Hi, we want a drawing robot for children from three up, to stand on a desk. The child shows it a picture card. It says what the picture is, then draws it stroke by stroke with a felt pen on the paper in front of it, so the child can copy. The picture should be at least 150 mm wide and 60 mm deep. The pen should move at 100 mm/s and clear the paper by 5 mm between strokes. It has to take ordinary felt pens up to 10 mm thick and 10 g. Parents want to turn the volume down, and there must be a stop key.

A small child will carry it, so keep it under 600 g, 170 mm tall and 130 mm across, not counting the arms. It should play for 4.5 hours, charge within 12 from a 5 V, 2 A phone charger with a Micro-USB plug, and still play on the cable when it's flat. Lessons come on a microSD card. Children will lean on it: allow 100 N down on the head, 50 N pushed in on the volume control, 25 N on a key, and 0.3 N·m on anything they can tighten. Knocked arms mustn't break, and a parent must be able to put them right without tools. It has to pass EN 71 and EN 62115.

Plan for 100,000 a year. We're a plastics moulder with hand assembly. Nothing gets machined after it leaves the mould, so anything turned or ground has to be bought in. Our battery rule also stands: no cell is charged with more than 0.3 A.

---

**1. Keep motors and wires out of the arms**

The picture is wider than the body may be, so the pen must work in front of it. A gantry needs rails longer than the 150 mm picture, which breaks the 130 mm limit. A plain two-link arm needs a motor at its elbow. At 33 g and 121 mm from the tilting hinge of decision 3, that adds 39 mN·m, and wires must cross a joint that children grab.

I choose a five-bar linkage. Two shoulder motors stay in the body, and two upper arms of 106 mm and two forearms of 108 mm meet at the pen. Shoulders 28 mm apart swing from 16° inward to 88° outward.

I place the picture 115 to 175 mm in front of the body's axis; in the middle the pen reaches further. At its far corners the straighter elbow stands at 136°, so its shoulder acts with 106 × sin 136° = 74 mm. A pen speed of 100 mm/s then asks for 77°/s, and the motor gives 90.

With both arms fully out, the elbows would be 240 mm apart, and the forearms span only 216. So the arms home by sweeping together, first left, then right, each to its own switch.

**2. Small geared steppers, with a spring against backlash**

Three 24BYJ48 steppers with 1:32 gears drive everything. A half step of 0.176° moves an elbow 0.33 mm. Their gears have play, so a torsion spring on each shoulder loads them one way. With 0.4 mm wire, nine coils of 10.6 mm mean diameter and 500° of wind, it gives 190,000 × 0.4⁴ × 8.7 / (64 × 10.6 × 9) = 7 mN·m.

A 10 g pen presses with about 0.22 N. At a friction of 0.3 and a lever of about 110 mm it drags with 7 mN·m. Drag, spring and 2 for speeding up make 16 of an estimated 20 mN·m, and joint friction comes on top. That is thin. In return, a finger caught at the slot by a swinging arm feels only about 1 N.

**3. Tilt the whole linkage to lift the pen**

A lifter at the pen would put another motor at the worst place. Instead both shoulder motors hang under a platform on two 3 mm pins. An acetal cam with 1.8 mm throw lifts its front, 45 mm ahead of the pins. From level it rises 2.5°, so the pen lifts (115 + 17) × sin 2.5° = 5.8 mm at the picture's near edge. While drawing, the cam drops away and weight holds the tip on the paper. A finger over a rising arm, at the slot 67 mm ahead of the pins, is squeezed with 20 / 1.8 × 45 / 67 = 7 N or more. The cam must therefore lift through a preloaded spring that yields at 2 N, about twice the 0.22 × 192 / 45 = 0.9 N that a 10 g pen asks for by estimate. The finger then feels about 2 × 45 / 67 = 1.3 N, at the cost of one more part. Still to be worked out are the spring's form and the stop that holds its preload: it must give way by 2 mm while a pen stands on the paper, and by the cam's full 3.6 mm when there is no pen and the arms hang lower. The rib over the cam reaches only 4.7 mm below the platform's floor.

Unbalanced, platform and linkage weigh up to 70 mN·m about the pins (an estimate). The tip would press with about 0.4 N, and its drag would overload the shoulders. An extension spring of 5 N, 7 mm behind the pins, takes off 35 mN·m.

**4. Arms that come off before they break**

A hand pushing 10 N at 150 mm makes 1.5 N·m, and the gears are rated at 0.02. So each upper arm parts 70 mm from its shoulder, always outside the body. Two 7 × 7 × 4 mm magnets pull with about 7.2 N across 1.4 mm. Over the cup's 8 mm radius they hold 58 mN·m, against about 16 from the linkage. Lugs carry the turning force; their flanks slope 30° and the arms' ends 20°, so that the joint can roll open. But to climb the lugs, a level push at the elbow needs 7.2 × 5.8 × tan 60° = 72 mN·m at the joint even without friction, which puts 72 × 106 / 36 = 212 mN·m on gears rated at 20. Flatter flanks wouldn't spare them from a push on the arm between body and joint. So a clutch between each shaft and its arm must slip above the motor's own torque and below the gears' measured breaking torque; the arm then swings to its stop, where the lugs can climb, and homes again afterwards. The clutch's form is still to be worked out, as the hub is only 9 mm thick and stands inside the torsion spring; its slip torque can be set once sample gears have been loaded until they break. Each magnet is shut in behind a welded plate with a 0.7 mm lip, for EN 71.

**5. Elbows that don't rock**

The tip hangs 70 mm below the arms. A plain bore 4.6 mm long with 0.05 mm play would let it wander 0.05 / 4.6 × 70 = 0.8 mm. Each elbow therefore has two MR85 ball bearings, preloaded with 6 N by a wave washer.

The pen stands in a barrel on the lower forearm, and the upper forearm's ring turns on a sleeve in the barrel's top. An M4 thumbscrew in a captive steel nut clamps pens up to 10 mm against a flat.

**6. A head carried from behind**

The arms need a slot round more than half the body. It is 16 mm high, which leaves about 2 mm over and under a tilted arm. The dome therefore stands on the rear wall, with four screws in tall posts. With 100 N pressing 15 mm in front of the axis, it tips about the seam's front ends, 14 mm behind the axis. The rearmost screws then take about 52 N each.

The eye looks 11° upward, towards a card in a child's hands. Its camera sits in a black mask behind a clear window, with white LEDs round it.

**7. Power within the 0.3 A rule**

One 18650 cell holds 3.7 × 2.6 = 9.6 Wh, and at 2 W that is 4.8 hours. At 0.3 A it charges in 8.7 hours plus the taper. On the cable, a diode feeds the robot directly and a transistor parts the cell from the load, so the charger serves the cell alone. The volume knob's switch is rated 1 A and the robot can draw 1.7, so it only controls a main transistor.

**8. Leads**

Eleven leads end in keyed plugs on the control board in the base. Those from the head run down behind the platform. All but the cell's, which stays in the base, have slack, so the base can be lowered 70 mm and unplugged.

**Making**

- Shells, frame, platform, head plate, links, buttons and knob: injection-moulded ABS, with 0.7° draft on posts and ribs. Side slides form the eye, port, speaker holes and hollow waist, and the cross holes in frame, platform, head plate and pen barrel.
- Links: two half shells each, joined by ultrasonic welding, because a closed tube can't be drawn off a core.
- Eye ring and window: moulded PC. Lift cam: moulded acetal.
- Slot trim: one ABS moulding used twice, painted silver.
- Springs: coiled stainless wire. Foot pad and cell pad: die-cut. Boards: FR4, reflow soldered; the control board's through-hole sockets are wave soldered.
- Bought: motors, bearings, magnets, pins, nut, screws, switches, cell, speaker, camera and volume control.

**Assembly**

1. Screw the lift motor with its cam to the frame, and the frame under the middle shell.
2. Fit the shoulder motors and home switches to the platform. Lower it in, push in the pins and hook on the balance spring.
3. Wind each torsion spring on its inner arm, then press the arm on its motor shaft.
4. Fill the dome with buttons, eye, speaker and head plate, and screw it on from below.
5. Turn the body over, add the waist band, plug in the leads and screw on the base.
6. Build the linkage, lay it on its magnets and clamp the pen.

For service, four screws release the base, and the foot pad is notched round them.

**Check**

The model below still has the unyielding lift, arms that can't slip on their shafts, and too thin a wall at the clamp nut; it can't be released for tooling until all three are changed.

- Size: met, 153 of 170 mm tall and 114 of 130 mm across over the knob.
- Mass: met, 516 of 600 g.
- Picture: 150 × 60 mm met by geometry. The far corners lie 198 mm from the further shoulder, within a reach of 214, and the near ones swing an arm out 80 of its 88°.
- Pen speed: uses 77 of 90°/s; to be tested under load.
- Pen lift: 5.8 mm by geometry; sag in the couplings is to be tested.
- Pens: 10 mm fits the 10.4 mm bore, which is 10.2 mm across its flat. A 10 g pen can use up the anti-backlash spring's margin. That stays open until a stronger balance spring, which lightens the tip, has been worked out for light pens too.
- Motor torque: to be tested. The 20 mN·m is an estimate, so measure samples before ordering.
- Running time: 4.8 hours on paper; to be tested, as cut-off losses eat the margin. If they take more than 0.3 hours, a cell of higher capacity is needed, and its charging time must be worked out again.
- Charging: about ten hours on paper, and the circuit lets it play on the cable; both to be tested. The charger must be set a little lower, so that its tolerance stays under 0.3 A.
- Micro-USB and microSD: the rear port has an opening for each; the fit of plug and card is to be tested.
- Stop key and volume: the left of the three keys on the head stops the motors, and the rear knob sets the volume.
- Card and speech: the camera reads QR codes, so each card needs one; reading distance and loudness are to be tested.
- Head, 100 N: 52 N on 6 mm of thread is about 1 MPa of shear in the ABS; the dome over the slot is to be tested.
- Knob, 50 N: 750 N·mm at the bracket's root gives about 15 MPa; the head plate is to be tested.
- Key, 25 N: 7 MPa in the button's 2.2 mm stem; switch and board are to be tested.
- Thumbscrew, 0.3 N·m: about 375 N on the nut, 9 MPa shear in its wall. Bending there, 375 × 7.1 / 12 = 222 N·mm, gives about 42 MPa, roughly ABS's yield stress, so the 1.9 mm wall must be thickened before release, then tested.
- Knocks: not met as drawn, as a level push overloads the gears before it has climbed the lugs; to be tested after the change, above all with that push on an arm at its stop, and with one close to the body. The arms go back on their magnets by hand.
- EN 71 and EN 62115: not met while the lift can squeeze a finger with 7 N or more; the rest is to be tested.
- Volume: every made piece is moulded, coiled, die-cut or a printed board, which suits 100,000 a year, and none is machined after moulding.

design.py (build123d, millimetres) builds the pieces and their assembly, and ends with product, the parts list, where each made piece names the folder of its shop programs. Its other words: bodies: what moves as one, the first standing still; joins: how the copies of a body hold; joints: a tree, each at 0 in the pose drawn; after: joints that move first; holds_by: the pair that keeps a setting, or hand, or load; stops: copies that meet at the end of a range; loops: pins that close a linkage; followers: pushed along until they touch; springs: their two ends; cables: drawn only; order: each copy with the way it comes from, and how far; show: about six seconds of the product at work; comes_out: pulls right out; in_place: wound, tied or threaded where it sits; yearly: how many are made in a year; spec: the ratings, loads, sizes and flows of such a product; turn: leaves its place by turning; drives: what moves each axis; tools: tool points with their payload. Part 1 of 3:

FILE: design.py
"""Children's drawing robot: a five-bar linkage on a tilting platform, in a round moulded body."""
import math
from collections import namedtuple
from functools import cache

from build123d import *


# ---------------------------------------------------------------- mouldings and screws
HEIGHT, DIAMETER = 153, 105
WALL = 2.5  # shells
DRAFT = 0.7  # degrees, on posts, ribs and cores
LEAD_IN = 0.3
FIT = 0.1  # play between mouldings that nest
GATE_SUNK = 0.6  # room for the vestige of a gate beside a close fit
BIG, SMALL = 2.6, 2.2  # thread-forming screws
BIG_PILOT, SMALL_PILOT = 2.05, 1.75
BIG_BOSS, SMALL_BOSS = 5.4, 4.6
TUBE_D, TUBE_BORE, TUBE_FLOOR, TUBE_SOCKET = 8.2, 5.6, 2, 1  # counterbored screw post

# ---------------------------------------------------------------- body
PAD_T, PAD_OD, PAD_ID, PAD_NOTCH = 1, 72, 48, 6.4
BASE_TOP, BASE_SIDE_R, BASE_SIDE_Z, BASE_CORNER_R = 29, 70, 30, 15
BAND_TOP, BAND_TOP_R, WAIST_Z, WAIST_R = 46, 51.2, 39, 50.7
LIP_H, LIP_T, LIP_PLAY = 2.5, 1.2, 0.3
SLOT_Z, SLOT_H, SLOT_END = 70, 16, 92  # the slot's round ends are centred this many degrees from the front
TRIM_W, TRIM_R, TRIM_DEPTH, TRIM_ROUND = 4.3, 50.8, 4.5, 3.9
TRIM_SEAT = SLOT_H / 2 + TRIM_W
BUTTON_PROUD = 1
HEAD_R = 50.3
HEAD_Z = HEIGHT - BUTTON_PROUD - HEAD_R
SKIRT_DRAFT = 0.85
KNOB_Z, KNOB_D, KNOB_BACK, KNOB_TIP = 64, 13.4, 8.5, 61.5
DIP_TOP, DIP_BOTTOM = 19, 12  # half widths of the seam's dip to the knob
GRILLE_Z, GRILLE_D = 108, 39
GRILLE_RINGS = [(0, 1, 1.8), (3.3, 6, 1.8), (6.5, 12, 1.8), (9.7, 18, 1.8), (12.8, 24, 1.6), (15.8, 24, 1.2)]  # radius, holes, diameter
PORT_Z, PORT_W, PORT_H, PORT_SEAT, PORT_PANEL = 17, 30, 8.6, 46.9, 1.1  # the recess takes a USB Micro-B plug's body, 10.6 x 8.5
USB_X, CARD_X, LAMP_X = -6.2, 5.4, -12

# ---------------------------------------------------------------- eye and buttons
EYE_TILT, EYE_ROOT_Z = 11, 97.2
EYE = Plane(origin=(0, 0, EYE_ROOT_Z), x_dir=(1, 0, 0), z_dir=(0, -math.cos(math.radians(EYE_TILT)), math.sin(math.radians(EYE_TILT))))
RING_R, RING_TUBE_R, RING_BORE_R, RING_LEDGE_R, RING_SUNK, RING_PROUD = 20.2, 19, 17.8, 15.6, 1.1, 0.25
RING_BACK, MASK_SEAT, WINDOW_SEAT, WINDOW_EDGE, WINDOW_CROWN = 39, 42.5, 44, 47.2, 51.4  # along the eye's axis
WINDOW_LAND_R = 16.7  # the window stands on the mask up to here; the rebate outside takes its gate's vestige and the cement
EYE_BOARD_FACE, EYE_BOARD_T, EYE_BOARD_R, EYE_BOARD_HOLE_R = 37.5, 1, 18.8, 12.6
EYE_SCREWS = [(-12, 0), (12, 0)]
CAMERA_FACE, CAMERA_T, LENS_D = 29, 1, 8
CAMERA_SCREWS = [(0, -9.2), (0, 9.2)]
BUTTON_PITCH, BUTTON_D, BUTTON_HOLE, COLLAR_Z, FLANGE_T = 17, 11.4, 11.8, 142, 1
BEZEL_D, BEZEL_DEPTH = 13.2, 0.8  # the sunken ring round each button
BUTTON_XS = [-BUTTON_PITCH, 0, BUTTON_PITCH]
BUTTON_PLAY = 0.4  # over the flange, so that no tolerance holds a switch down
TACT_H, TACT_TRAVEL = 5, 0.25
BOARD_T, BOARD_HOLE = 1.6, 2.4
BUTTON_BOARD_TOP, BUTTON_BOARD_L, BUTTON_BOARD_W = 135.6, 62, 22
BUTTON_SCREWS = [(-28, 0), (28, 0), (-BUTTON_PITCH / 2, -7.5), (BUTTON_PITCH / 2, 7.5)]  # each button lies between two
BUTTON_PADS = [(-BUTTON_PITCH / 2 + x, y) for y in (1.45, -1.45) for x in (1.45, -1.45)]  # where the lead is soldered

# ---------------------------------------------------------------- linkage
SHOULDER_X, SHOULDER_Y, ARM_Z = 14, 2, 69.6
INNER_L, OUTER_L, FORE_L = 70, 36, 108
UPPER_L = INNER_L + OUTER_L
SPREAD, SPREAD_MIN, SPREAD_MAX = 40, -16, 88  # an upper arm's angle from straight ahead: as drawn, and its range
LINK_W, LINK_T, LINK_WALL, LINK_ROUND, LINK_GAP, SEAM = 10.2, 6.7, 1.5, 3, 0.3, 0.15
HALF, LEVEL = LINK_T / 2, LINK_T + LINK_GAP
ROOT_D, ELBOW_D, HOLDER_D, COUPLING_D, COUPLING_H = 14, 16.8, 18.6, 16, 7.7
HUB_D, HUB_FOOT = 9, 58.8
HOOK_R, HOOK_L, HOOK_NECK, HOOK_W, HOOK_FOOT, HOOK_LEDGE = 22.3, 4, 2.8, 4.4, 62, 64.3  # T-shaped tab under the inner arm, for spring, home switch and inner stop
BULKHEAD_L = 7  # inside the arm, it carries the tab's load into both side walls
MAGNET_W, MAGNET_T, MAGNET_LIP, MAGNET_WINDOW = 7, 4, 0.7, 5.6  # each magnet lies shut in behind the window of a welded plate
KEEPER_D, KEEPER_T, KEEPER_KEY, CUP_BORE = 13.8, 2.4, 1.6, 11.8  # that plate, its keys, and the hollow behind it
LUG_R, LUG_H, LUG_WIDE, LUG_SLOPE, END_RELIEF = 4.7, 1.2, 7, 30, 20  # the lugs' flanks and the arms' ends slope, so that a coupling rolls open
BEARING_BORE, BEARING_OD, BEARING_W, INNER_RING_D, OUTER_RING_D = 5, 8, 2, 5.9, 7.1  # MR85 ball bearings, two to an elbow
BEARING_GAP, BEARING_GRIP, BEARING_SUNK, BEARING_BOSS = 0.6, 0.04, 1, 10.2  # the forearm's boss for them dips into the outer arm
WAVE_OD, WAVE_T, WAVE_H = 6.6, 0.1, 0.45  # wave washer, 0.65 high when free
RACES = [HALF + LINK_GAP - BEARING_SUNK + k * (BEARING_W + BEARING_GAP) for k in (0, 1)]  # where the bearings begin, from the outer arm's seam
ELBOW_SEAT = RACES[1] + BEARING_W + WAVE_H  # the screw seats on the spigot's end, so the washer alone sets the preload
CAP_D, CAP_T, CAP_PLUG_D, CAP_GRIP = 11, 1, 9.8, 1.5
INNER_PEGS, OUTER_PEGS, FORE_PEGS = [12, 34, 55], [15, 23], [16, 42, 68, 92]
SLEEVE_D, SLEEVE_BORE, SLEEVE_FLANGE_D, SLEEVE_FLANGE_T, SLEEVE_FOOT, PEN_SEAT = 12.8, 10.4, 14.8, 1, 8, 5
TOE_H, TOE_ARC, TOE_PLAY = 0.8, 24, 6  # the sleeve's toe carries its gate, and hangs in a deeper notch of the barrel; arc and play in degrees
CLAMP_TURN, CLAMP_Z, CLAMP_REACH, CLAMP_W, CLAMP_CORNER = -58, 5.3, 12, 11, 1
STUD_D, STUD_L, STUD_PITCH, STUD_AF, STUD_HEAD_T, STUD_HOLE = 4, 14, 0.7, 7, 2.8, 4.3  # ISO 4017 M4 screw
NUT_W, NUT_T, NUT_FACE = 7, 2.2, 10  # DIN 562 M4 square nut, which bears on the front wall of its slot
THUMB_D, THUMB_SKIN, THUMB_FLUTES = 15.6, 1.4, 24
PEN_AF, PEN_L, PEN_DROP = 6.1, 114.5, 45.3  # the tip hangs PEN_DROP under the arms' level

# ---------------------------------------------------------------- drives: 24BYJ48 geared steppers
CAN_D, CAN_L, SHAFT_OFFSET, EAR_PITCH, EAR_W, EAR_T, COVER_OUT, COVER_W = 24, 19, 7, 31, 7, 0.8, 15, 14.6
MOTOR_BOSS_D, SHAFT_D, SHAFT_L, SHAFT_FLATS, FLATS_L = 8, 5, 10, 3, 6
GRIP = 0.1  # interference of knob and plugs
CRUSH, CRUSH_D = 0.1, 0.6  # ribs in a hub: how far each is pressed back, and their width
PLATFORM_R, PLATFORM_Z, FLOOR_T, RIM_TOP, RIM_T, PLATFORM_REAR = 45, 56, 2.5, 65, 1.7, 20.5
FLOOR_TOP = PLATFORM_Z + FLOOR_T
APRON_Y, APRON_R = -28, 76  # rear edge of the platform's raised front
COVE, APRON_COVE = 0.9, 0.5  # radii of the platform's inside corners, smaller under the raised front so that its top doesn't sink
MOTOR_POST_H = 5  # these posts take the motors' screws, points and all
PLATFORM_PARTING, TAIL_LEAN = PLATFORM_Z + 0.4, 5  # under the parting line the back of the tail leans by so many degrees
PIVOT_Y, PIVOT_Z, PIVOT_D, PIVOT_L, LUG_X, LUG_T, PILLAR_T = 17, 40, 3, 14, 30, 3.4, 4
PIVOT_SEAT, PILLAR_X = PIVOT_D - 0.05, LUG_X + LUG_T + 0.25 + PILLAR_T / 2
COLUMN_R, COLUMN_TOP = 11, 77.5  # half-round guard in front of the leads
LIFT_X, LIFT_Y, LIFT_Z, CAM_D, CAM_T, CAM_THROW = -6, -28, 46, 11, 3.8, 1.8
LIFT_FOOT = 51.3  # underside of the rib that rides on the cam
STOP_TURN, STOP_TOP = 8.1, 71  # the raised rim that stops an arm: where it begins, behind the platform's side, and its height
INNER_STOP_D = 3  # posts that stop the arms' tabs at the inner end
HOME_X, HOME_Y, HOME_PITCH, HOME_PINS, HOME_T, LEVER_HINGE = 32, 9.5, 6.5, 5.08, 5.8, (-5.4, 5.3)
HOME_Z, TINY, TINY_PILOT = FLOOR_TOP + 0.8, 1.7, 1.35  # the home switches' seats and screws
WIRE, COIL_R, COIL_PITCH, COILS, SPRING_PRELOAD, TIP_R = 0.4, 5.3, 0.67, 9, 500, 1  # the upper leg passes over the home switch's lever and ends in a closed eye
PULL_Y, PULL_TOP, PULL_FOOT, PULL_TAB = 24, 52, 28.5, 2  # the balance spring's hooks on platform and frame
PULL_WIRE, PULL_OD, PULL_COILS, PULL_FREE, PULL_INITIAL = 0.5, 4.5, 17, 15.5, 1  # close wound, with so many N of initial tension; it pulls with 5 N, 7 to 7.5 behind the pivot
BRIDGE_Y, TILT_STOP = 20.3, 3.2  # the frame's bar for that spring; degrees above level at which the head plate stops the platform

# ---------------------------------------------------------------- chassis and electrics
DECK_Z, DECK_T, DECK_R, DECK_FOOT, DECK_POST_TOP = 25.5, 2.5, 47.5, 19.5, 45
PLATE_Z, PLATE_T, PLATE_R, DOME_BOSS_Z = 79, 2.5, 46, 107
DOME_PILOT_L, BUTTON_PILOT_LS = 17, (5.6, 5.6, 12.5, 12.5)
CELL_D, CELL_L, CELL_Y, CELL_Z = 18.6, 68, -20, 13.5
FOAM_L, FOAM_W, FOAM_T, FOAM_X = 20, 12, 4, 12
SPEAKER_D = 36  # outside diameter
SPEAKER_H = 5.5  # depth over all
SPEAKER_RIM = 2.4  # width of the gasket on the rim
SPEAKER_RIM_H = 0.7  # gasket thickness
SPEAKER_TRAY = 3  # basket depth, rim to floor
SPEAKER_FLOOR = 29  # diameter of the basket's floor
SPEAKER_CUP = 16  # magnet cup diameter
SPEAKER_VENT = 3  # vents in the floor
SPEAKER_LIP, SPEAKER_Y = SPEAKER_RIM_H + 0.5, 39.5
POT_Y, POT_PANEL, POT_TAB, POT_SHAFT_D, POT_SHAFT_L = 39, 2, 7.8, 6, 20
POT_HOLE, POT_TAB_HOLE, POT_LUGS, POT_SWITCH_LUGS = 7.3, 3, (-5, 0, 5), (-4, 4)
BOARD_Z, BOARD_R, BOARD_FRONT, TONGUE_W, TONGUE_END = 14, 45, -7.5, 26.4, 46.3
BOARD_TOP = BOARD_Z + BOARD_T
BOARD_SLIDE = 1.4  # the board is lowered this far forward, then pushed back into the port
Series = namedtuple("Series", "tag pitch ends width offset height mated pin key")  # ends: length beyond the pins; offset: of the housing from them; key: length beside the keyway
PH = Series("", 2, 3.9, 4.5, 0.55, 6, 8, 0.7, 4.4)  # JST PH connectors
ZH = Series("ZH", 1.5, 3, 3.5, 0.45, 4.5, 5.6, 0.5, 3)  # JST ZH connectors
CORE_D, CELL_CORE_D = 0.9, 1.1  # AWG 28 cores; AWG 24 in the cell's lead
TIE_X, TIE_Y, TIE_LOOP, TIE_W, TIE_T = 11.3, 28, 4.3, 2.5, 1  # cable ties round the head's leads
SOCKETS = {  # series, ways, x, y; only leads of one pin-out share a plug, so those of volume control and speaker have a way empty
    "left motor": (PH, 5, -13.5, -2.5), "lift motor": (PH, 5, 0, -2.5), "right motor": (PH, 5, 13.5, -2.5),
    "volume": (PH, 6, -6, 28), "camera": (ZH, 4, 7, 28), "buttons": (PH, 4, -9, 35), "cell": (PH, 3, 24.5, 6.5),
    "left home": (PH, 2, -24, 15), "right home": (PH, 2, 24, 15), "speaker": (ZH, 3, -15, 15), "eye light": (ZH, 2, 15, 15),
}


def sin(a):
    return math.sin(math.radians(a))


def cos(a):
    return math.cos(math.radians(a))


def tan(a):
    return math.tan(math.radians(a))


def ahead(r, angle, start=(0, 0)):
    """The point r from start, so many degrees to the right of straight ahead."""
    return start[0] + r * sin(angle), start[1] - r * cos(angle)


def both(*points):
    """Points and their mirror images, left first."""
    return [(s * x, y) for x, y in points for s in (-1, 1)]


def heading(a, b):
    return math.degrees(math.atan2(b[1] - a[1], b[0] - a[0]))


def at(place, x=0, y=0, z=0):
    return [round(v, 3) for v in (place * Pos(x, y, z)).position]


def way(place, x=0, y=0, z=1):
    return [round(v, 6) for v in (place * Pos(x, y, z)).position - place.position]


EYE_PAD_TURN, EYE_PAD_RS = 30, (14.2, 17)  # where the eye light's lead is soldered
EYE_PADS = [ahead(r, EYE_PAD_TURN) for r in EYE_PAD_RS]
BASE_POSTS = both((32, -3), (20, 25))
BOARD_SCREWS = both((23.3, -4), (18, 37.5))
DECK_POSTS = both(ahead(43, 62), ahead(43, 97))
HEAD_POSTS = both(ahead(42.3, 129), ahead(42.3, 144))
PLATE_POSTS = both(ahead(41.3, 45), ahead(41.3, 88))
SHOULDERS = both((SHOULDER_X, SHOULDER_Y))
HOME_PEGS, HOME_SCREWS = (both((HOME_X + s * HOME_PITCH / 2, HOME_Y)) for s in (-1, 1))
INNER_STOPS = both(ahead((HOOK_W + INNER_STOP_D) / 2 + 0.03, SPREAD_MIN - 90, ahead(HOOK_R, SPREAD_MIN, SHOULDERS[1])))
MOTOR_EARS = both(*[(SHOULDER_X + SHAFT_OFFSET, SHOULDER_Y + s * EAR_PITCH / 2) for s in (-1, 1)])
LIFT_EARS = [(LIFT_Y + s * EAR_PITCH / 2, LIFT_Z - SHAFT_OFFSET) for s in (-1, 1)]
ELBOWS = both(ahead(UPPER_L, SPREAD, SHOULDERS[1]))
PEN_AT = (0, ELBOWS[1][1] - math.sqrt(FORE_L**2 - ELBOWS[1][0] ** 2))
# The platform's droop on the cam's low point (as drawn) and on its high point, and the cam's turn that sets it level.
CAM_ARMS = [(PIVOT_Y - LIFT_Y, LIFT_Z + s * CAM_THROW - PIVOT_Z) for s in (-1, 1)]
DROOP, LEAST_DROOP = (math.degrees(math.asin((LIFT_FOOT - CAM_D / 2 - PIVOT_Z) / math.hypot(y, z)) - math.atan2(z, y)) for y, z in CAM_ARMS)
LEVEL_TURN = round(math.degrees(math.acos((LIFT_Z + CAM_D / 2 - LIFT_FOOT) / CAM_THROW)), 1)
TILTED = Pos(0, PIVOT_Y, PIVOT_Z) * Rot(DROOP, 0, 0) * Pos(0, -PIVOT_Y, -PIVOT_Z)  # all that the platform carries
UP = (Align.CENTER, Align.CENTER, Align.MIN)
DOWN = (Align.CENTER, Align.CENTER, Align.MAX)
CUT = Mode.SUBTRACT


# ================================================================ features
def discs(places, d, z0, z1, mode=Mode.ADD):
    with Locations(*[(x, y, (z0 + z1) / 2) for x, y in places]):
        Cylinder(d / 2, abs(z1 - z0), mode=mode)


def posts(places, d, root, tip, mode=Mode.ADD):
    """Drafted round posts or cores, d across at the tip."""
    wide = d / 2 + abs(tip - root) * tan(DRAFT)
    with Locations(*[(x, y, (root + tip) / 2) for x, y in places]):
        Cone(*((wide, d / 2) if tip > root else (d / 2, wide)), abs(tip - root), mode=mode)


def bores(places, d, mouth, end):
    """Straight holes with a lead-in at the mouth."""
    discs(places, d, mouth, end, CUT)
    way = math.copysign(1, end - mouth)
    with Locations(*[(x, y, mouth + way * LEAD_IN / 2) for x, y in places]):
        Cone(*(d / 2 + LEAD_IN, d / 2)[:: int(way)], LEAD_IN, mode=CUT)


def pilots(places, d, mouth, end):
    """Drafted holes for thread-forming screws, d across at the middle of the grip."""
    posts(places, d - 2 * (abs(end - mouth) - 2.5) * tan(DRAFT), mouth, end, CUT)
    bores(places, d, mouth, mouth + math.copysign(LEAD_IN, end - mouth))


def rib(a, b, t, root, tip, mode=Mode.ADD):
    """A drafted wall from a to b, t thick at the tip."""
    grow, way = 2 * abs(tip - root) * tan(DRAFT), math.copysign(1, tip - root)
    with BuildSketch(Plane(((a[0] + b[0]) / 2, (a[1] + b[1]) / 2, root), (b[0] - a[0], b[1] - a[1], 0), (0, 0, way))) as plan:
        Rectangle(math.dist(a, b) + grow, t + grow)
    extrude(plan.sketch, abs(tip - root), taper=DRAFT, mode=mode)


def ties(places, out_to, t, root, tip):
    """Ribs from round posts straight out to the shell."""
    for x, y in places:
        rib((x, y), (x * out_to / math.hypot(x, y), y * out_to / math.hypot(x, y)), t, root, tip)


def screw_tubes(places, root, seat):
    """Posts that carry a boss at height seat, in a shallow socket."""
    posts(places, TUBE_D, root, seat + TUBE_SOCKET)


def screw_tube_cores(places, mouth, seat):
    posts(places, TUBE_BORE, mouth, seat - TUBE_FLOOR, CUT)
    discs(places, BIG + 0.3, seat - TUBE_FLOOR, seat, CUT)
    bores(places, BIG_BOSS + 2 * FIT, seat + TUBE_SOCKET, seat)


def turned(*points, mode=Mode.ADD, sweep=360, start=0):
    """A profile of (radius, z) revolved about z, from start degrees on."""
    with BuildSketch(Plane((0, 0, 0), (cos(start), sin(start), 0), (sin(start), -cos(start), 0))) as profile:
        with BuildLine():
            Polyline(*points, close=True)
        make_face()
    revolve(profile.sketch, Axis.Z, sweep, mode=mode)


def shaft_bore(z0, z1):
    """Seat for the motor's 5 mm shaft with flats 3 mm apart: the flats carry the torque, six crush ribs take up the play."""
    proud = CRUSH_D / 2 - CRUSH
    with BuildSketch(Plane.XY.offset(z0)) as seat:
        Circle(SHAFT_D / 2)
        Rectangle(SHAFT_D, SHAFT_FLATS, mode=Mode.INTERSECT)
        with Locations(*both((SHAFT_D / 2 + proud, 0), (1.2, SHAFT_FLATS / 2 + proud), (1.2, -SHAFT_FLATS / 2 - proud))):
            Circle(CRUSH_D / 2, mode=CUT)
    extrude(seat.sketch, z1 - z0, mode=CUT)


def gate_flat(r, z0, z1):
    """A flat on the +x side of a round rim, which keeps the gate's vestige off the seat"""
    with Locations((r - GATE_SUNK, 0, (z0 + z1) / 2)):
        Box(r, 2 * r, abs(z1 - z0), align=(Align.MIN, Align.CENTER, Align.CENTER), mode=CUT)


def facing_rear(y, z):
    """A sketch plane at depth y whose normal points to the rear; its x runs to the left."""
    return Plane((0, y, z), (-1, 0, 0), (0, 1, 0))


# ================================================================ the skin
def skirt_r(z):
    return HEAD_R + (HEAD_Z - z) * tan(SKIRT_DRAFT)


@cache
def head(inset=0.0):
    """The head's outer form, or what lies inset inside it."""
    r, foot = HEAD_R - inset, KNOB_Z - 4
    with BuildPart() as form:
        with BuildSketch(Plane.XZ):
            with BuildLine():
                Polyline((0, HEAD_Z + r), (0, foot), (skirt_r(foot) - inset, foot), (r, HEAD_Z))
                RadiusArc((r, HEAD_Z), (0, HEAD_Z + r), -r)
            make_face()
        revolve(axis=Axis.Z)
    return form.part.rotate(Axis.Z, 40)


@cache
def bowl(inset=0.0):
    """The base's outer form, or what lies inset inside it."""
    side, corner = BASE_SIDE_R - inset, BASE_CORNER_R - inset
    centre = DIAMETER / 2 - math.sqrt(BASE_SIDE_R**2 - (BASE_SIDE_Z - BASE_TOP) ** 2)
    blend = math.degrees(math.asin((BASE_SIDE_Z - PAD_T - BASE_CORNER_R) / (BASE_SIDE_R - BASE_CORNER_R)))
    flat = (centre + (BASE_SIDE_R - BASE_CORNER_R) * cos(blend), PAD_T + inset)
    knee = (centre + side * cos(blend), BASE_SIDE_Z - side * sin(blend))
    rim = (centre + math.sqrt(side**2 - (BASE_SIDE_Z - BASE_TOP) ** 2), BASE_TOP)
    with BuildPart() as form:
        with BuildSketch(Plane.XZ):
            with BuildLine():
                Polyline(rim, (0, BASE_TOP), (0, flat[1]), flat)
                RadiusArc(flat, knee, -corner)
                RadiusArc(knee, rim, -side)
            make_face()
        revolve(axis=Axis.Z)
    return form.part


@cache
def slot(half):
    """The arm slot, about its middle height: a band with round ends."""
    with BuildPart() as band:
        turned((30, -half), (110, -half), (110, half), (30, half), sweep=2 * SLOT_END, start=-90 - SLOT_END)
        for s in (-1, 1):
            with Locations(Plane((*ahead(70, s * SLOT_END), 0), (0, 0, 1), (*ahead(1, s * SLOT_END), 0))):
                Cylinder(half, 80)
    return band.part


@cache
def under_seam():
    """All that lies below the seam between dome and middle shell, which dips to the knob."""
    with BuildPart() as space:
        with Locations((0, 0, SLOT_Z)):
            Box(240, 240, SLOT_Z, align=DOWN)
        with BuildSketch(facing_rear(40, 0)):
            Polygon((-DIP_TOP, SLOT_Z), (-DIP_BOTTOM, KNOB_Z), (DIP_BOTTOM, KNOB_Z), (DIP_TOP, SLOT_Z), align=None)
        extrude(amount=80, mode=CUT)
    return space.part


@cache
def openings():
    """The slot with room for its trim, and the knob's hole."""
    with BuildPart() as ways:
        with Locations((0, 0, SLOT_Z)):
            add(slot(TRIM_SEAT))
        with Locations(facing_rear(40, KNOB_Z)):
            Cylinder(KNOB_D / 2 + 0.3, 70, align=UP)
    return ways.part


def port_opening(length):
    """The seat of the port surround and the window behind it"""
    with BuildPart() as opening:
        with BuildSketch(facing_rear(PORT_SEAT, PORT_Z)):
            SlotOverall(PORT_W + FIT, PORT_H + FIT)
        extrude(amount=length)
        with BuildSketch(facing_rear(PORT_SEAT, PORT_Z)):
            SlotOverall(PORT_W + FIT, PORT_H + FIT)
            Rectangle(PORT_W - 3.4, 2 * PORT_H, mode=Mode.INTERSECT)
        extrude(amount=-2.4)
    return opening.part


def eye_seat(r, outer, inner):
    """Room for a round part on the eye's axis between two depths of the wall, open straight to the front."""
    rim = []
    for a in range(0, 360, 15):
        ray = Axis(EYE.from_local_coords((r * cos(a), r * sin(a), 0)), EYE.z_dir)
        hit = min((p for p, _ in head(outer + (inner - outer) * (1 - sin(a)) / 2).find_intersection_points(ray)), key=lambda p: p.Y)
        rim.append((hit.X, hit.Z))
    with BuildPart() as seat:
        with BuildSketch(Plane.XZ.offset(35)):
            with BuildLine():
                Spline(*rim, periodic=True)
            make_face()
        extrude(amount=20, dir=(0, -1, 0))
    return seat.part


def on_eye(shape):
    """A form of the body, in the eye's own axes."""
    return EYE.location.inverse() * shape


# ================================================================ shells
def make_base():
    with BuildPart() as base:
        screw_tubes(BASE_POSTS, PAD_T, DECK_FOOT)
        posts(BOARD_SCREWS, SMALL_BOSS, PAD_T, BOARD_Z)
        ties(BASE_POSTS, DIAMETER / 2, 1.3, PAD_T, BOARD_Z - 3)
        for a, b in ((0, 1), (0, 2), (1, 3), (2, 3)):
            rib(BASE_POSTS[a], BASE_POSTS[b], 1.3, PAD_T, BOARD_Z - 4)
        for s in (-1, 1):  # cradle, end stops and port jambs
            rib((s * 20, CELL_Y - 11.5), (s * 20, CELL_Y + 11.5), 1.3, PAD_T, CELL_Z)
            rib((s * (CELL_L / 2 + 1), CELL_Y - 5), (s * (CELL_L / 2 + 1), CELL_Y + 5), 1.3, PAD_T, CELL_Z)
            rib((s * (CELL_L / 2 + 1), CELL_Y), (s * DIAMETER / 2, CELL_Y), 1.2, PAD_T, CELL_Z - 0.5)
            rib((s * PORT_W / 2, 45.2), (s * PORT_W / 2, 52), 2.6, PAD_T, PORT_Z + 5)
        with Locations((0, CELL_Y, CELL_Z)):
            Cylinder(CELL_D / 2, CELL_L, rotation=(0, 90, 0), mode=CUT)
        add(bowl(WALL / 2), mode=Mode.INTERSECT)
        add(bowl() - bowl(WALL))
        discs([(0, 0)], DIAMETER - 2 * (WALL - LIP_T), BASE_TOP - LIP_H - FIT, BASE_TOP, CUT)  # rebate for the band
        chamfer(base.edges().filter_by(GeomType.CIRCLE).sort_by(SortBy.LENGTH)[-1], 0.2)
        screw_tube_cores(BASE_POSTS, PAD_T, DECK_FOOT)
        pilots(BOARD_SCREWS, SMALL_PILOT, BOARD_Z, PAD_T + WALL + 1)
        add(port_opening(6), mode=CUT)
    return base.part


def make_foot_pad():
    """Notched, so that the base's screws come out with the pad on"""
    with BuildPart() as pad:
        with BuildSketch():
            Circle(PAD_OD / 2)
            Circle(PAD_ID / 2, mode=CUT)
            with Locations(*[Location(post, heading((0, 0), post)) * Pos(5, 0) for post in BASE_POSTS]):
                SlotCenterToCenter(10, PAD_NOTCH, mode=CUT)
        extrude(amount=PAD_T)
    return pad.part


def make_port_surround():
    """Panel for a USB Micro-B plug and a microSD card; z points to the rear"""
    with BuildPart() as surround:
        with BuildSketch():
            SlotOverall(PORT_W, PORT_H)
            with Locations((-USB_X, 0)):
                Trapezoid(8.8, 3.4, 80, rotation=180, mode=CUT)
            with Locations((-CARD_X, -0.3)):
                RectangleRounded(11.8, 2.2, 0.4, mode=CUT)
            with Locations((-LAMP_X, 0), (LAMP_X, 2.1), (LAMP_X, -2.4)):  # charge lamp, and two vents
                Circle(0.6, mode=CUT)
        extrude(amount=PORT_PANEL)
    return surround.part


def make_waist_band():
    foot, top = DIAMETER / 2 - WALL + LIP_T - LIP_PLAY, BAND_TOP_R - WALL + 0.9
    with BuildPart() as band:
        with BuildSketch(Plane.XZ):
            with BuildLine():
                ThreePointArc((DIAMETER / 2, BASE_TOP + 0.2), (WAIST_R, WAIST_Z), (BAND_TOP_R, BAND_TOP))
                Polyline((BAND_TOP_R, BAND_TOP), (top, BAND_TOP), (top, BAND_TOP - LIP_H - FIT), (WAIST_R - WALL - FIT, BAND_TOP - LIP_H - FIT),
                         (WAIST_R - WALL, WAIST_Z - 2), (foot - LIP_T, BASE_TOP + 1), (foot - LIP_T + FIT, BASE_TOP - LIP_H), (foot - LEAD_IN, BASE_TOP - LIP_H),
                         (foot, BASE_TOP - LIP_H + LEAD_IN), (foot, BASE_TOP), (DIAMETER / 2, BASE_TOP), (DIAMETER / 2, BASE_TOP + 0.2))
            make_face()
        revolve(axis=Axis.Z)
    return band.part


def make_middle_shell():
    top = skirt_r(SLOT_Z)
    lip = BAND_TOP_R - WALL + 0.9 - LIP_PLAY
    with BuildPart() as shell:
        turned((BAND_TOP_R, BAND_TOP), (top, SLOT_Z), (top - WALL, SLOT_Z), (top - WALL - 0.25, BAND_TOP), (top - WALL - 0.2, BAND_TOP - LIP_H),
               (lip - LEAD_IN, BAND_TOP - LIP_H), (lip, BAND_TOP - LIP_H + LEAD_IN), (lip, BAND_TOP))
        add(under_seam(), mode=Mode.INTERSECT)
        add(openings(), mode=CUT)
        posts(DECK_POSTS, BIG_BOSS, BAND_TOP, BAND_TOP + 6)
        discs(DECK_POSTS, BIG_BOSS, DECK_POST_TOP, BAND_TOP)
        ties(DECK_POSTS, top - 1.2, 2, BAND_TOP, BAND_TOP + 5.5)
        screw_tubes(HEAD_POSTS, BAND_TOP, DOME_BOSS_Z)
        ties(HEAD_POSTS, top - WALL - 0.5, 1.4, BAND_TOP, SLOT_Z + 3)  # their tops centre the dome
        ties(HEAD_POSTS, top - 1.2, 1.3, BAND_TOP, SLOT_Z - 0.5)
        pilots(DECK_POSTS, BIG_PILOT, DECK_POST_TOP, BAND_TOP + 6)
        screw_tube_cores(HEAD_POSTS, BAND_TOP, DOME_BOSS_Z)
    return shell.part


def outward(wall, edge):
    """Whether the edge is the front one of a wall that runs from front to rear."""
    return not wall.is_inside(edge @ 0.5 - Vector(0, 0.3, 0), 0.01)


def make_dome():
    buttons = [(x, 0) for x in BUTTON_XS]
    speaker_top = GRILLE_Z + SPEAKER_D / 2
    with BuildPart() as dome:
        posts(HEAD_POSTS + PLATE_POSTS, BIG_BOSS, HEAD_Z + 32, DOME_BOSS_Z)
        ties(HEAD_POSTS + PLATE_POSTS, HEAD_R, 1.3, HEAD_Z + 28, DOME_BOSS_Z + TUBE_SOCKET + 0.5)
        posts(BUTTON_SCREWS, SMALL_BOSS, HEIGHT, BUTTON_BOARD_TOP)
        posts(buttons, BUTTON_HOLE + 2.6, HEIGHT, COLLAR_Z)
        rib((0, SPEAKER_Y - 4.5), (0, HEAD_R), 1.3, HEAD_Z + 40, speaker_top - 1.8)  # keeps the speaker
        with Locations((0, SPEAKER_Y - SPEAKER_LIP / 2, speaker_top + FIT / 2)):
            Box(4, SPEAKER_LIP + FIT, 4, align=DOWN, mode=CUT)
        add(head(WALL / 2), mode=Mode.INTERSECT)
        add(head() - head(WALL))
        add(under_seam(), mode=CUT)
        add(openings(), mode=CUT)
        pilots(HEAD_POSTS + PLATE_POSTS, BIG_PILOT, DOME_BOSS_Z, DOME_BOSS_Z + DOME_PILOT_L)
        for screw, depth in zip(BUTTON_SCREWS, BUTTON_PILOT_LS):  # cored down to the wall
            pilots([screw], SMALL_PILOT, BUTTON_BOARD_TOP, BUTTON_BOARD_TOP + depth)
        posts(buttons, BUTTON_HOLE, COLLAR_Z, HEIGHT, CUT)
        with BuildPart(mode=CUT):
            posts(buttons, BEZEL_D, HEIGHT, COLLAR_Z)
            add(head(BEZEL_DEPTH), mode=CUT)
        with Locations(*[(x, 0, COLLAR_Z) for x in BUTTON_XS]):  # keyways
            Box(1.6, BUTTON_HOLE + 4, 2, align=UP, mode=CUT)
        add(eye_seat(RING_TUBE_R + FIT, RING_SUNK, WALL), mode=CUT)
        add(eye_seat(RING_R + FIT, 0, RING_SUNK) - head(RING_SUNK), mode=CUT)
        seats = dome.faces().filter_by(GeomType.EXTRUSION)
        chamfer([e for seat in seats for e in seat.edges() if e.geom_type != GeomType.LINE and outward(seat, e)], 0.15)
        with BuildSketch(facing_rear(SPEAKER_Y + 0.5, GRILLE_Z)):
            for r, count, d in GRILLE_RINGS:
                with PolarLocations(r, count, start_angle=90 + 180 / count):
                    Circle(d / 2)
        extrude(amount=15, mode=CUT)
        with BuildSketch(facing_rear(SPEAKER_Y - 5, GRILLE_Z), mode=Mode.PRIVATE) as groove:
            Circle(GRILLE_D / 2 + 0.3)
            Circle(GRILLE_D / 2 - 0.3, mode=CUT)
        add(extrude(groove.sketch, 20, mode=Mode.PRIVATE) - head(0.3), mode=CUT)
    return dome.part


def make_slot_trim():
    """The lower half of the silver loop; the upper half is the same piece turned over."""
    lip = skirt_r(SLOT_Z + TRIM_SEAT) - WALL - FIT
    with BuildPart() as trim:
        turned((TRIM_R - TRIM_DEPTH, -TRIM_SEAT - 1), (TRIM_R, -TRIM_SEAT - 1), (TRIM_R, 0), (TRIM_R - TRIM_DEPTH + 0.2, 0), sweep=240, start=-210)
        add(slot(SLOT_H / 2), mode=CUT)
        edge = [e for e in trim.edges() if all(abs(math.hypot((e @ t).X, (e @ t).Y) - TRIM_R) < 0.01 for t in (0, 0.5, 1))
                and -SLOT_H / 2 - 0.01 < (e @ 0.5).Z < -0.1 and (e @ 0.5).Y < 12]
        fillet(edge, TRIM_ROUND)
        add(slot(TRIM_SEAT), mode=Mode.INTERSECT)
        turned((lip - 1.1, -TRIM_SEAT), (lip, -TRIM_SEAT), (lip - FIT, -TRIM_SEAT - 2), (lip - 1.05, -TRIM_SEAT - 2), sweep=170, start=-175)
    return trim.part


# ================================================================ eye and buttons
def make_eye_ring():
    with BuildPart() as ring:
        discs([(0, 0)], 2 * RING_R, RING_BACK, 55)
        add(on_eye(head(RING_SUNK)), mode=CUT)
        turned((0, RING_BACK), (RING_TUBE_R - 0.2, RING_BACK), (RING_TUBE_R, 50), (0, 50))
        add(on_eye(head(-RING_PROUD)), mode=Mode.INTERSECT)
        turned((0, RING_BACK), (RING_LEDGE_R, RING_BACK), (RING_LEDGE_R + FIT, MASK_SEAT), (RING_BORE_R - FIT, MASK_SEAT), (RING_BORE_R + FIT, 55), (0, 55), mode=CUT)
    return ring.part


def make_eye_window():
    r, t = RING_BORE_R - 0.22, 1.5
    with BuildPart() as window:
        with BuildSketch(Plane.XZ):
            with BuildLine():
                TangentArc((0, WINDOW_CROWN), (r, WINDOW_EDGE), tangent=(1, 0))
                Polyline((r, WINDOW_EDGE), (r + 0.05, WINDOW_SEAT), (r - t + FIT, WINDOW_SEAT), (r - t, WINDOW_EDGE - 0.9))
                TangentArc((0, WINDOW_CROWN - t), (r - t, WINDOW_EDGE - 0.9), tangent=(1, 0))
                Line((0, WINDOW_CROWN - t), (0, WINDOW_CROWN))
            make_face()
        revolve(axis=Axis.Z)
    return window.part


def make_camera_mask():
    r, ledge, hole = RING_BORE_R - 0.15, RING_LEDGE_R - 0.5, LENS_D / 2 + FIT
    with BuildPart() as mask:
        turned((r, MASK_SEAT), (r, WINDOW_SEAT), (ledge, WINDOW_SEAT), (11, WINDOW_SEAT - 0.5), (10.8, WINDOW_SEAT - 0.9), (7.6, WINDOW_SEAT - 0.9),
               (7.4, WINDOW_SEAT - 1.4), (hole, WINDOW_SEAT - 1.4), (hole, MASK_SEAT - 1.4), (8, MASK_SEAT - 1.4), (ledge, MASK_SEAT - 0.2), (ledge + FIT, MASK_SEAT))
        turned((WINDOW_LAND_R, WINDOW_SEAT), (WINDOW_LAND_R, WINDOW_SEAT - GATE_SUNK), (RING_R, WINDOW_SEAT - GATE_SUNK), (RING_R, WINDOW_SEAT), mode=CUT)
        gate_flat(r, MASK_SEAT, WINDOW_SEAT)
        posts(EYE_SCREWS, SMALL_BOSS, MASK_SEAT, EYE_BOARD_FACE)
        posts(CAMERA_SCREWS, SMALL_BOSS, MASK_SEAT, CAMERA_FACE)
        pilots(EYE_SCREWS, SMALL_PILOT, EYE_BOARD_FACE, MASK_SEAT + 0.05)
        pilots(CAMERA_SCREWS, SMALL_PILOT, CAMERA_FACE, MASK_SEAT - 1)
    return mask.part


def button(x):
    """A button that stands x from the middle; z = 0 is the underside of the dome's collar."""
    stem = BUTTON_BOARD_TOP + TACT_H - COLLAR_Z
    centre = (-x, 0, HEAD_Z - COLLAR_Z)
    with BuildPart() as cap:
        posts([(0, 0)], BUTTON_D, -BUTTON_PLAY, HEIGHT - COLLAR_Z + 1)
        with Locations(centre):
            Sphere(HEAD_R + BUTTON_PROUD, rotation=(90, 90, 0), mode=Mode.INTERSECT)
        fillet(cap.faces().filter_by(GeomType.SPHERE).edges(), 0.5)
        discs([(0, 0)], BUTTON_HOLE + 2, -BUTTON_PLAY - FLANGE_T, -BUTTON_PLAY)
        with Locations((0, 0, -BUTTON_PLAY)):  # keys
            Box(1.3, BUTTON_HOLE + 1.6, 1.7, align=UP)
        with BuildPart(mode=CUT):
            posts([(0, 0)], BUTTON_D - 2.8, -BUTTON_PLAY - FLANGE_T, HEIGHT - COLLAR_Z)
            with Locations(centre):
                Sphere(HEAD_R + BUTTON_PROUD - 1.5, rotation=(90, 90, 0), mode=Mode.INTERSECT)
        posts([(0, 0)], 2.2, math.sqrt(HEAD_R**2 - x * x) + centre[2], stem)
    return cap.part


def make_middle_button():
    return button(0)


def make_side_button():
    return button(BUTTON_PITCH)


def make_knob():
    """Pushes on a 6 mm splined shaft; z = 0 is the volume control's seat"""
    r, back, tip = KNOB_D / 2, KNOB_BACK, KNOB_TIP - POT_Y
    with BuildPart() as knob:
        with BuildSketch(Plane.XZ):
            with BuildLine():
                Polyline((0, tip), (0, back), (r, back), (r - 0.1, tip - r + 0.1))
                RadiusArc((r - 0.1, tip - r + 0.1), (0, tip), 0.1 - r)
            make_face()
        revolve(axis=Axis.Z)
        posts([(0, 0)], KNOB_D - 3.6, back, back + 6, CUT)
        bores([(0, 0)], POT_SHAFT_D - GRIP, back + 6, POT_SHAFT_L)
    return knob.part


# ================================================================ chassis
def make_frame():
    top = DECK_Z + DECK_T
    with BuildPart() as frame:
        with BuildSketch(Plane.XY.offset(DECK_Z)):
            Circle(DECK_R)
            with BuildSketch(mode=CUT) as window:  # way for the leads
                Polygon((-27.5, -7), (20, -7), (20, -12), (28, -19), (28, 2), (31, 5), (31, 19), (15.5, 19), (15.5, 40), (-15.5, 40), (-15.5, 19), (-29, 19), (-29, 4), (-27.5, 2), align=None)
                fillet(window.vertices(), 1.5)
            with Locations((LIFT_X - 12.2, LIFT_Y)):
                RectangleRounded(25, 17, 1.5, mode=CUT)
            with Locations(*HEAD_POSTS):  # for the screwdriver
                Circle(3.3, mode=CUT)
        extrude(amount=DECK_T)
        posts(BASE_POSTS, BIG_BOSS, DECK_Z, DECK_FOOT)
        screw_tubes(DECK_POSTS, top, DECK_POST_TOP)
        for s in (-1, 1):
            rib((s * PILLAR_X, PIVOT_Y - 3.6), (s * PILLAR_X, PIVOT_Y + 3.6), PILLAR_T, top, PIVOT_Z + 3.6)
            rib((s * PILLAR_X, PIVOT_Y), (s * (PILLAR_X + 7), PIVOT_Y), 1.4, top, PIVOT_Z - 4)
        for y, z in LIFT_EARS:
            rib((LIFT_X + 0.03, y), (LIFT_X + 6.4, y), BIG_BOSS, top, z + 3.2)
            rib((LIFT_X + 1.7, y), (LIFT_X + 4.7, y), 2.2, DECK_Z, z - 3, CUT)
        rib((LIFT_X + 1.4, LIFT_EARS[0][0] + 2), (LIFT_X + 1.4, LIFT_EARS[1][0] - 2), 1.6, top, top + 7)
        rib((3.4, LIFT_Y + 1.1), (3.4, LIFT_Y + 5), 2, top, LIFT_Z - 4.5)  # home stop of the cam
        keeper = LIFT_X + SHAFT_L + 1.3
        rib((keeper, LIFT_Y - 2.5), (keeper, LIFT_Y + 5.5), 1.8, top, LIFT_Z + 1)  # keeps the cam on its shaft
        rib((-17, BRIDGE_Y), (17, BRIDGE_Y), 2.2, DECK_Z, top + 5)  # bridge and hook for the balance spring
        rib((0, BRIDGE_Y), (0, PULL_Y + 2), PULL_TAB, PULL_FOOT, PULL_FOOT + 2.2)
        rib((0, PULL_Y + 0.8), (0, PULL_Y + 2), PULL_TAB, PULL_FOOT, PULL_FOOT - 1)
        pilots(BASE_POSTS, BIG_PILOT, DECK_FOOT, top)
        screw_tube_cores(DECK_POSTS, DECK_Z, DECK_POST_TOP)
        with Locations(*[(LIFT_X + 3.2, y, z) for y, z in LIFT_EARS]):
            Cylinder(BIG_PILOT / 2, 7, rotation=(0, 90, 0), mode=CUT)
        with Locations(*[(s * PILLAR_X, PIVOT_Y, PIVOT_Z) for s in (-1, 1)]):
            Cylinder(PIVOT_SEAT / 2, PILLAR_T + 1, rotation=(0, 90, 0), mode=CUT)
    return frame.part


@cache
def apron(inset, top):
    """The hollow under the platform's raised front, inside walls so thick."""
    with BuildPart() as front:
        with BuildSketch(Plane.XY.offset(PLATFORM_Z)) as plan:
            Circle(PLATFORM_R - inset)
            with Locations((0, APRON_Y + APRON_R)):
                Circle(APRON_R + inset, mode=CUT)
            fillet(plan.vertices(), APRON_COVE + 0.2)
        extrude(amount=top - PLATFORM_Z, taper=1)
        fillet(front.edges().group_by(Axis.Z)[-1], APRON_COVE)
    return front.part


def tray():
    """The room over the platform's floor, inside its rim and behind its raised front."""
    with BuildPart() as room:
        posts([(0, 0)], 2 * (PLATFORM_R - RIM_T - 0.2), STOP_TOP, FLOOR_TOP)
        posts([(0, APRON_Y + APRON_R)], 2 * APRON_R, STOP_TOP, FLOOR_TOP, Mode.INTERSECT)
        fillet(room.edges().filter_by(GeomType.BSPLINE), 2 * COVE)
        fillet(room.edges().group_by(Axis.Z)[0], COVE)
    return room.part


def behind_platform():
    """The room behind the platform's straight rear edge, down to its hook."""
    top = COLUMN_TOP + 1
    edge = [(PLATFORM_REAR - (z - PULL_TOP) * tan(DRAFT), z) for z in (top, PLATFORM_PARTING)]
    foot = edge[1][0] + (PLATFORM_PARTING - PULL_TOP) * tan(TAIL_LEAN)
    with BuildPart() as room:
        with BuildSketch(Plane.YZ):
            Polygon(*edge, (foot, PULL_TOP), (2 * PLATFORM_R, PULL_TOP), (2 * PLATFORM_R, top), align=None)
        extrude(amount=2 * PLATFORM_R, both=True)
    return room.part

def make_platform():
    lugs = [s * (LUG_X + LUG_T / 2) for s in (-1, 1)]
    with BuildPart() as platform:
        turned((0, PLATFORM_Z), (PLATFORM_R, PLATFORM_Z), (PLATFORM_R - 0.15, RIM_TOP - 0.5), (PLATFORM_R - 0.6, RIM_TOP), (0, RIM_TOP))
        for start in (STOP_TURN, 180 - STOP_TURN - 25):  # an arm meets this before its home switch is at the end of its travel
            turned((PLATFORM_R - FLOOR_T, FLOOR_TOP), (PLATFORM_R - 0.2, FLOOR_TOP), (PLATFORM_R - 0.35, STOP_TOP), (PLATFORM_R - FLOOR_T, STOP_TOP), sweep=25, start=start)
        add(tray(), mode=CUT)
        posts([(0, PLATFORM_REAR)], 2 * COLUMN_R, FLOOR_TOP, COLUMN_TOP)
        posts([(0, PLATFORM_REAR)], 2 * (COLUMN_R - RIM_T), COLUMN_TOP, FLOOR_TOP, CUT)
        fillet([e for e in rim_edges(platform.part, FLOOR_TOP) if math.dist((0, PLATFORM_REAR, FLOOR_TOP), e @ 0.5) < COLUMN_R + 1], COVE)
        rib((0, PIVOT_Y - 5), (0, PLATFORM_REAR + 0.4), PULL_TAB, PLATFORM_Z, PULL_TOP - 6)  # tail that carries the hook
        add(behind_platform(), mode=CUT)
        add(apron(RIM_T, RIM_TOP - RIM_T), mode=CUT)
        rib((0, LIFT_Y - 6), (0, APRON_Y - 1), 2.2, RIM_TOP - RIM_T, LIFT_FOOT)  # rides on the cam
        rib((0, LIFT_Y - 5.9), (0, LIFT_Y + 6), 2.2, PLATFORM_Z + 0.5, LIFT_FOOT)
        for x in lugs:
            rib((x, PIVOT_Y - 3.4), (x, PIVOT_Y + 3.1), LUG_T, PLATFORM_Z, PIVOT_Z - 3.4)
        for s in (-1, 1):  # braces of the lugs; the inner one is the pivot pin's end stop
            rib((s * (LUG_X - 4.4), PIVOT_Y), (s * (LUG_X + 1), PIVOT_Y), 1.5, PLATFORM_Z, PIVOT_Z - 3)
            rib((s * (LUG_X + 2), PIVOT_Y), (s * (LUG_X + 8), PIVOT_Y), 1.4, PLATFORM_Z, PIVOT_Z + 5)
            rib((s * (HOME_X - 6), HOME_Y - 1.5), (s * (HOME_X + 6), HOME_Y - 1.5), 6.4, FLOOR_TOP, HOME_Z)  # seat of the home switch
        rib((0, PIVOT_Y), (0, PULL_Y + 2), PULL_TAB, PULL_TOP, PULL_TOP - 2.4)  # hook for the balance spring
        rib((0, PULL_Y + 0.8), (0, PULL_Y + 2), PULL_TAB, PULL_TOP, PULL_TOP + 1)
        posts(INNER_STOPS, INNER_STOP_D, FLOOR_TOP, HOOK_LEDGE - 0.5)
        rib(*INNER_STOPS, 1.5, FLOOR_TOP, HOOK_LEDGE - 1)
        posts(MOTOR_EARS, BIG_BOSS, FLOOR_TOP, FLOOR_TOP + MOTOR_POST_H)
        discs(HOME_PEGS, 2 - FIT, HOME_Z, HOME_Z + 3)
        discs(HOME_SCREWS, 3.8, PLATFORM_Z, PLATFORM_Z - 1)
        pilots(HOME_SCREWS, TINY_PILOT, HOME_Z, PLATFORM_Z - 1)
        pilots(MOTOR_EARS, BIG_PILOT, PLATFORM_Z, FLOOR_TOP + MOTOR_POST_H)
        bores(SHOULDERS, MOTOR_BOSS_D + 2 * FIT, PLATFORM_Z, FLOOR_TOP)
        with Locations(*[(x + math.copysign(0.3, x), PIVOT_Y, PIVOT_Z) for x in lugs]):
            Cylinder(PIVOT_D / 2 + FIT, LUG_T + 1, rotation=(0, 90, 0), mode=CUT)
    return platform.part


def make_lift_cam():
    with BuildPart() as cam:
        discs([(CAM_THROW, 0)], CAM_D, 0, CAM_T)
        discs([(0, 0)], 7.4, CAM_T, FLATS_L)
        with Locations((CAM_THROW + CAM_D / 2 - 2.3, 0, CAM_T)):  # finger that meets the home stop
            Box(4.6, 2, FLATS_L - CAM_T, align=UP)
        shaft_bore(0, FLATS_L)
    return cam.part


def make_head_plate():
    top = PLATE_Z + PLATE_T
    with BuildPart() as plate:
        with BuildSketch(Plane.XY.offset(PLATE_Z)):
            Circle(PLATE_R)
            for s in (-1, 1):  # clear of the middle shell's posts
                with Locations(Location(ahead(48.5, s * 136.5), s * 136.5)):
                    RectangleRounded(22.5, 26, 5, mode=CUT)
            with Locations(*both((14.5, 28))):  # way for the leads and their plugs
                RectangleRounded(7, 13, 2.5, mode=CUT)
        extrude(amount=PLATE_T)
        screw_tubes(PLATE_POSTS, top, DOME_BOSS_Z)
        for s in (-1, 1):
            a, b = PLATE_POSTS[s > 0], PLATE_POSTS[2 + (s > 0)]
            rib(a, b, 1.3, top, top + 5)
            rib((s * 6.3, PLATE_POSTS[2][1]), (s * 6.3, SPEAKER_Y - 3.2), 1.3, top, top + 5.5)  # against a push on the knob
            post = s * (TIE_X - TIE_LOOP / 2 + 0.85)
            rib((post, TIE_Y - TIE_LOOP / 2 + 0.1), (post, TIE_Y + TIE_LOOP / 2 - 0.1), 1.5, top, top + 7)  # for a cable tie
        rib(*PLATE_POSTS[2:], 1.3, top, top + 6)
        for x, h in ((-13, 20), (0, 11), (13, 20)):  # speaker cradle
            rib((x, SPEAKER_Y - 4), (x, SPEAKER_Y + 2), 1.6, top, top + h)
        rib((-13, SPEAKER_Y - 3.2), (13, SPEAKER_Y - 3.2), 1.3, top, top + 6)
        with Locations(facing_rear(SPEAKER_Y - SPEAKER_LIP / 2, GRILLE_Z)):
            Cylinder(SPEAKER_D / 2, SPEAKER_LIP + FIT, mode=CUT)
            Cylinder(SPEAKER_D / 2 - 1.8, 12, mode=CUT)
        rib((-11, POT_Y + POT_PANEL / 2 + 0.07), (11, POT_Y + POT_PANEL / 2 + 0.07), POT_PANEL - 0.14, PLATE_Z, KNOB_Z - 7)  # bracket of the volume control
        for s in (-1, 1):
            rib((s * 10.1, POT_Y - 5.5), (s * 10.1, POT_Y + 1), 1.3, PLATE_Z, KNOB_Z + 3)
        stop = PLATFORM_REAR + (COLUMN_TOP - PIVOT_Z) * tan(TILT_STOP) + 0.8  # the platform's guard leans on this rib while the linkage is off
        rib((-COLUMN_R + 0.3, stop), (COLUMN_R - 0.3, stop), 1.6, PLATE_Z, COLUMN_TOP - 3)
        with Locations(facing_rear(POT_Y + POT_PANEL / 2, KNOB_Z)):  # M7 bush and its locating tab
            Cylinder(POT_HOLE / 2, POT_PANEL + 1, mode=CUT)
            with Locations((POT_TAB, 0)):
                Cylinder(POT_TAB_HOLE / 2, POT_PANEL + 1, mode=CUT)
        screw_tube_cores(PLATE_POSTS, PLATE_Z, DOME_BOSS_Z)
    return plate.part


def make_cell_pad():
    with BuildPart() as pad:
        with BuildSketch():
            RectangleRounded(FOAM_L, FOAM_W, 1)
        extrude(amount=FOAM_T)
    return pad.part


# ================================================================ links: two welded half shells each, x along the link, z = 0 on the seam
@cache
def link_plan(x0, x1, eyes, inset=0.0):
    """A bar from x0 to x1 with round eyes (x, diameter), blended together."""
    with BuildSketch() as plan:
        with Locations(((x0 + x1) / 2, 0)):
            Rectangle(x1 - x0, LINK_W - 2 * inset)
        for x, d in eyes:
            with Locations((x, 0)):
                Circle(d / 2 - inset)
        necks = [v for v in plan.vertices() if abs(abs(v.Y) - LINK_W / 2 + inset) < 0.01 and x0 + 0.1 < v.X < x1 - 0.1]
        if necks:
            fillet(necks, 2 + inset)
    return plan.sketch


def rim_edges(part, z):
    """The outline at height z, without the link's cut ends."""
    return [e for e in part.edges() if abs(e.bounding_box().min.Z - z) < 0.001 and abs(e.bounding_box().max.Z - z) < 0.001
            and not (e.geom_type == GeomType.LINE and abs((e % 0).X) < 0.001)]


@cache
def rounded(plan, height, radius, seam=0.0):
    with BuildPart() as form:
        extrude(plan, abs(height), dir=(0, 0, math.copysign(1, height)))
        fillet(rim_edges(form.part, height), radius)
        if seam:
            chamfer(rim_edges(form.part, 0), seam)
    return form.part


def half_shell(side, outside, inside, pegs):
    """The upper (1) or lower (-1) half; the lower carries the pegs, the upper their holes"""
    add(rounded(outside, side * HALF, LINK_ROUND, SEAM))
    add(rounded(inside, side * (HALF - LINK_WALL), LINK_ROUND - LINK_WALL), mode=CUT)
    places = [(x, 0) for x in pegs]
    discs(places, 3.6, 0, side * (HALF - LINK_WALL))
    if side > 0:
        discs(places, 1.7, 0, 2, CUT)
    else:
        with Locations(*places):
            Cone(0.82, 0.72, 1.6, align=UP)


def coupling(x, side):
    """The cup (-1) or cap (1) of a magnetic coupling, with the seat for its plate and the ribs behind its magnet."""
    floor = side * (COUPLING_H - LINK_WALL)
    with BuildPart() as barrel:
        posts([(0, 0)], COUPLING_D - 0.15, 0, side * COUPLING_H)
        fillet(rim_edges(barrel.part, side * COUPLING_H), LINK_ROUND)
    with BuildPart() as room:
        posts([(0, 0)], CUP_BORE, 0, floor)
        fillet(rim_edges(room.part, floor), LINK_ROUND - LINK_WALL)
        posts([(0, 0)], KEEPER_D + FIT / 2, 0, side * KEEPER_T)
        for a, b in (((-CUP_BORE, 0), (CUP_BORE, 0)), ((0, -CUP_BORE), (0, CUP_BORE))):
            rib(a, b, 1, side * COUPLING_H, side * (MAGNET_LIP + MAGNET_T), CUT)
        for s in (-1, 1):
            rib((0, s * (CUP_BORE / 2 - 0.6)), (0, s * COUPLING_D / 2), KEEPER_KEY, floor, side * (KEEPER_T - 1), CUT)
    add(Pos(x, 0) * barrel.part)
    add(Pos(x, 0) * room.part, mode=CUT)


def relieved_end(x, side):
    """The end of the half shell that lies against the other arm's cup or cap."""
    r = COUPLING_D / 2 + FIT
    with BuildPart() as relief:
        turned((0, 0), (r, 0), (r + HALF * tan(END_RELIEF), side * HALF), (0, side * HALF), start=90)
    add(Pos(x, 0) * relief.part, mode=CUT)


def lugs(height, outer, play=0.0):
    """Two arc-shaped lugs along x, on z = 0, whose flanks all slope."""
    lean, inner, half = height * tan(LUG_SLOPE), LUG_R - play, LUG_WIDE / 2 + play
    with BuildPart() as pair:
        turned((inner, 0), (outer, 0), (outer - lean, height), (inner + lean, height), start=90)
        with BuildSketch(Plane.YZ):
            Polygon((-half, 0), (half, 0), (half - lean, height), (lean - half, height), align=None)
        extrude(amount=COUPLING_D, both=True, mode=Mode.INTERSECT)
    return pair.part


def keeper(side):
    """The plate that is welded into a cup (-1) or cap (1) over its magnet; z = 0 is the face that mates."""
    back = side * KEEPER_T
    discs([(0, 0)], KEEPER_D, 0, back)
    rib((-(MAGNET_W + FIT) / 2, 0), ((MAGNET_W + FIT) / 2, 0), MAGNET_W + FIT, back, side * MAGNET_LIP, CUT)
    rib((-MAGNET_WINDOW / 2, 0), (MAGNET_WINDOW / 2, 0), MAGNET_WINDOW, back, 0, CUT)
    for s in (-1, 1):  # keyways
        rib((0, s * (CUP_BORE / 2 - 0.7)), (0, s * COUPLING_D / 2), KEEPER_KEY + 0.04, back, back - side * (1 + FIT), CUT)


def make_lug_plate():
    with BuildPart() as plate:
        keeper(-1)
        add(lugs(LUG_H, KEEPER_D / 2 - FIT))
        gate_flat(KEEPER_D / 2, -KEEPER_T, LUG_H)
    return plate.part


def make_notch_plate():
    """Its notches take the lugs with next to no play"""
    with BuildPart() as plate:
        keeper(1)
        gate_flat(KEEPER_D / 2, 0, KEEPER_T)
        add(lugs(LUG_H + 0.2, COUPLING_D / 2, 0.02), mode=CUT)
    return plate.part


def tab_window(side):
    """The way through the arm for the steel that forms one of the tab's ledges"""
    width, reach = 1.4, HOOK_L / 2 + 0.2
    y = side * (HOOK_NECK + width) / 2
    with BuildPart() as window:
        rib((HOOK_R - reach, y), (HOOK_R + reach, y), width, 0, HOOK_LEDGE - ARM_Z)
    return window.part
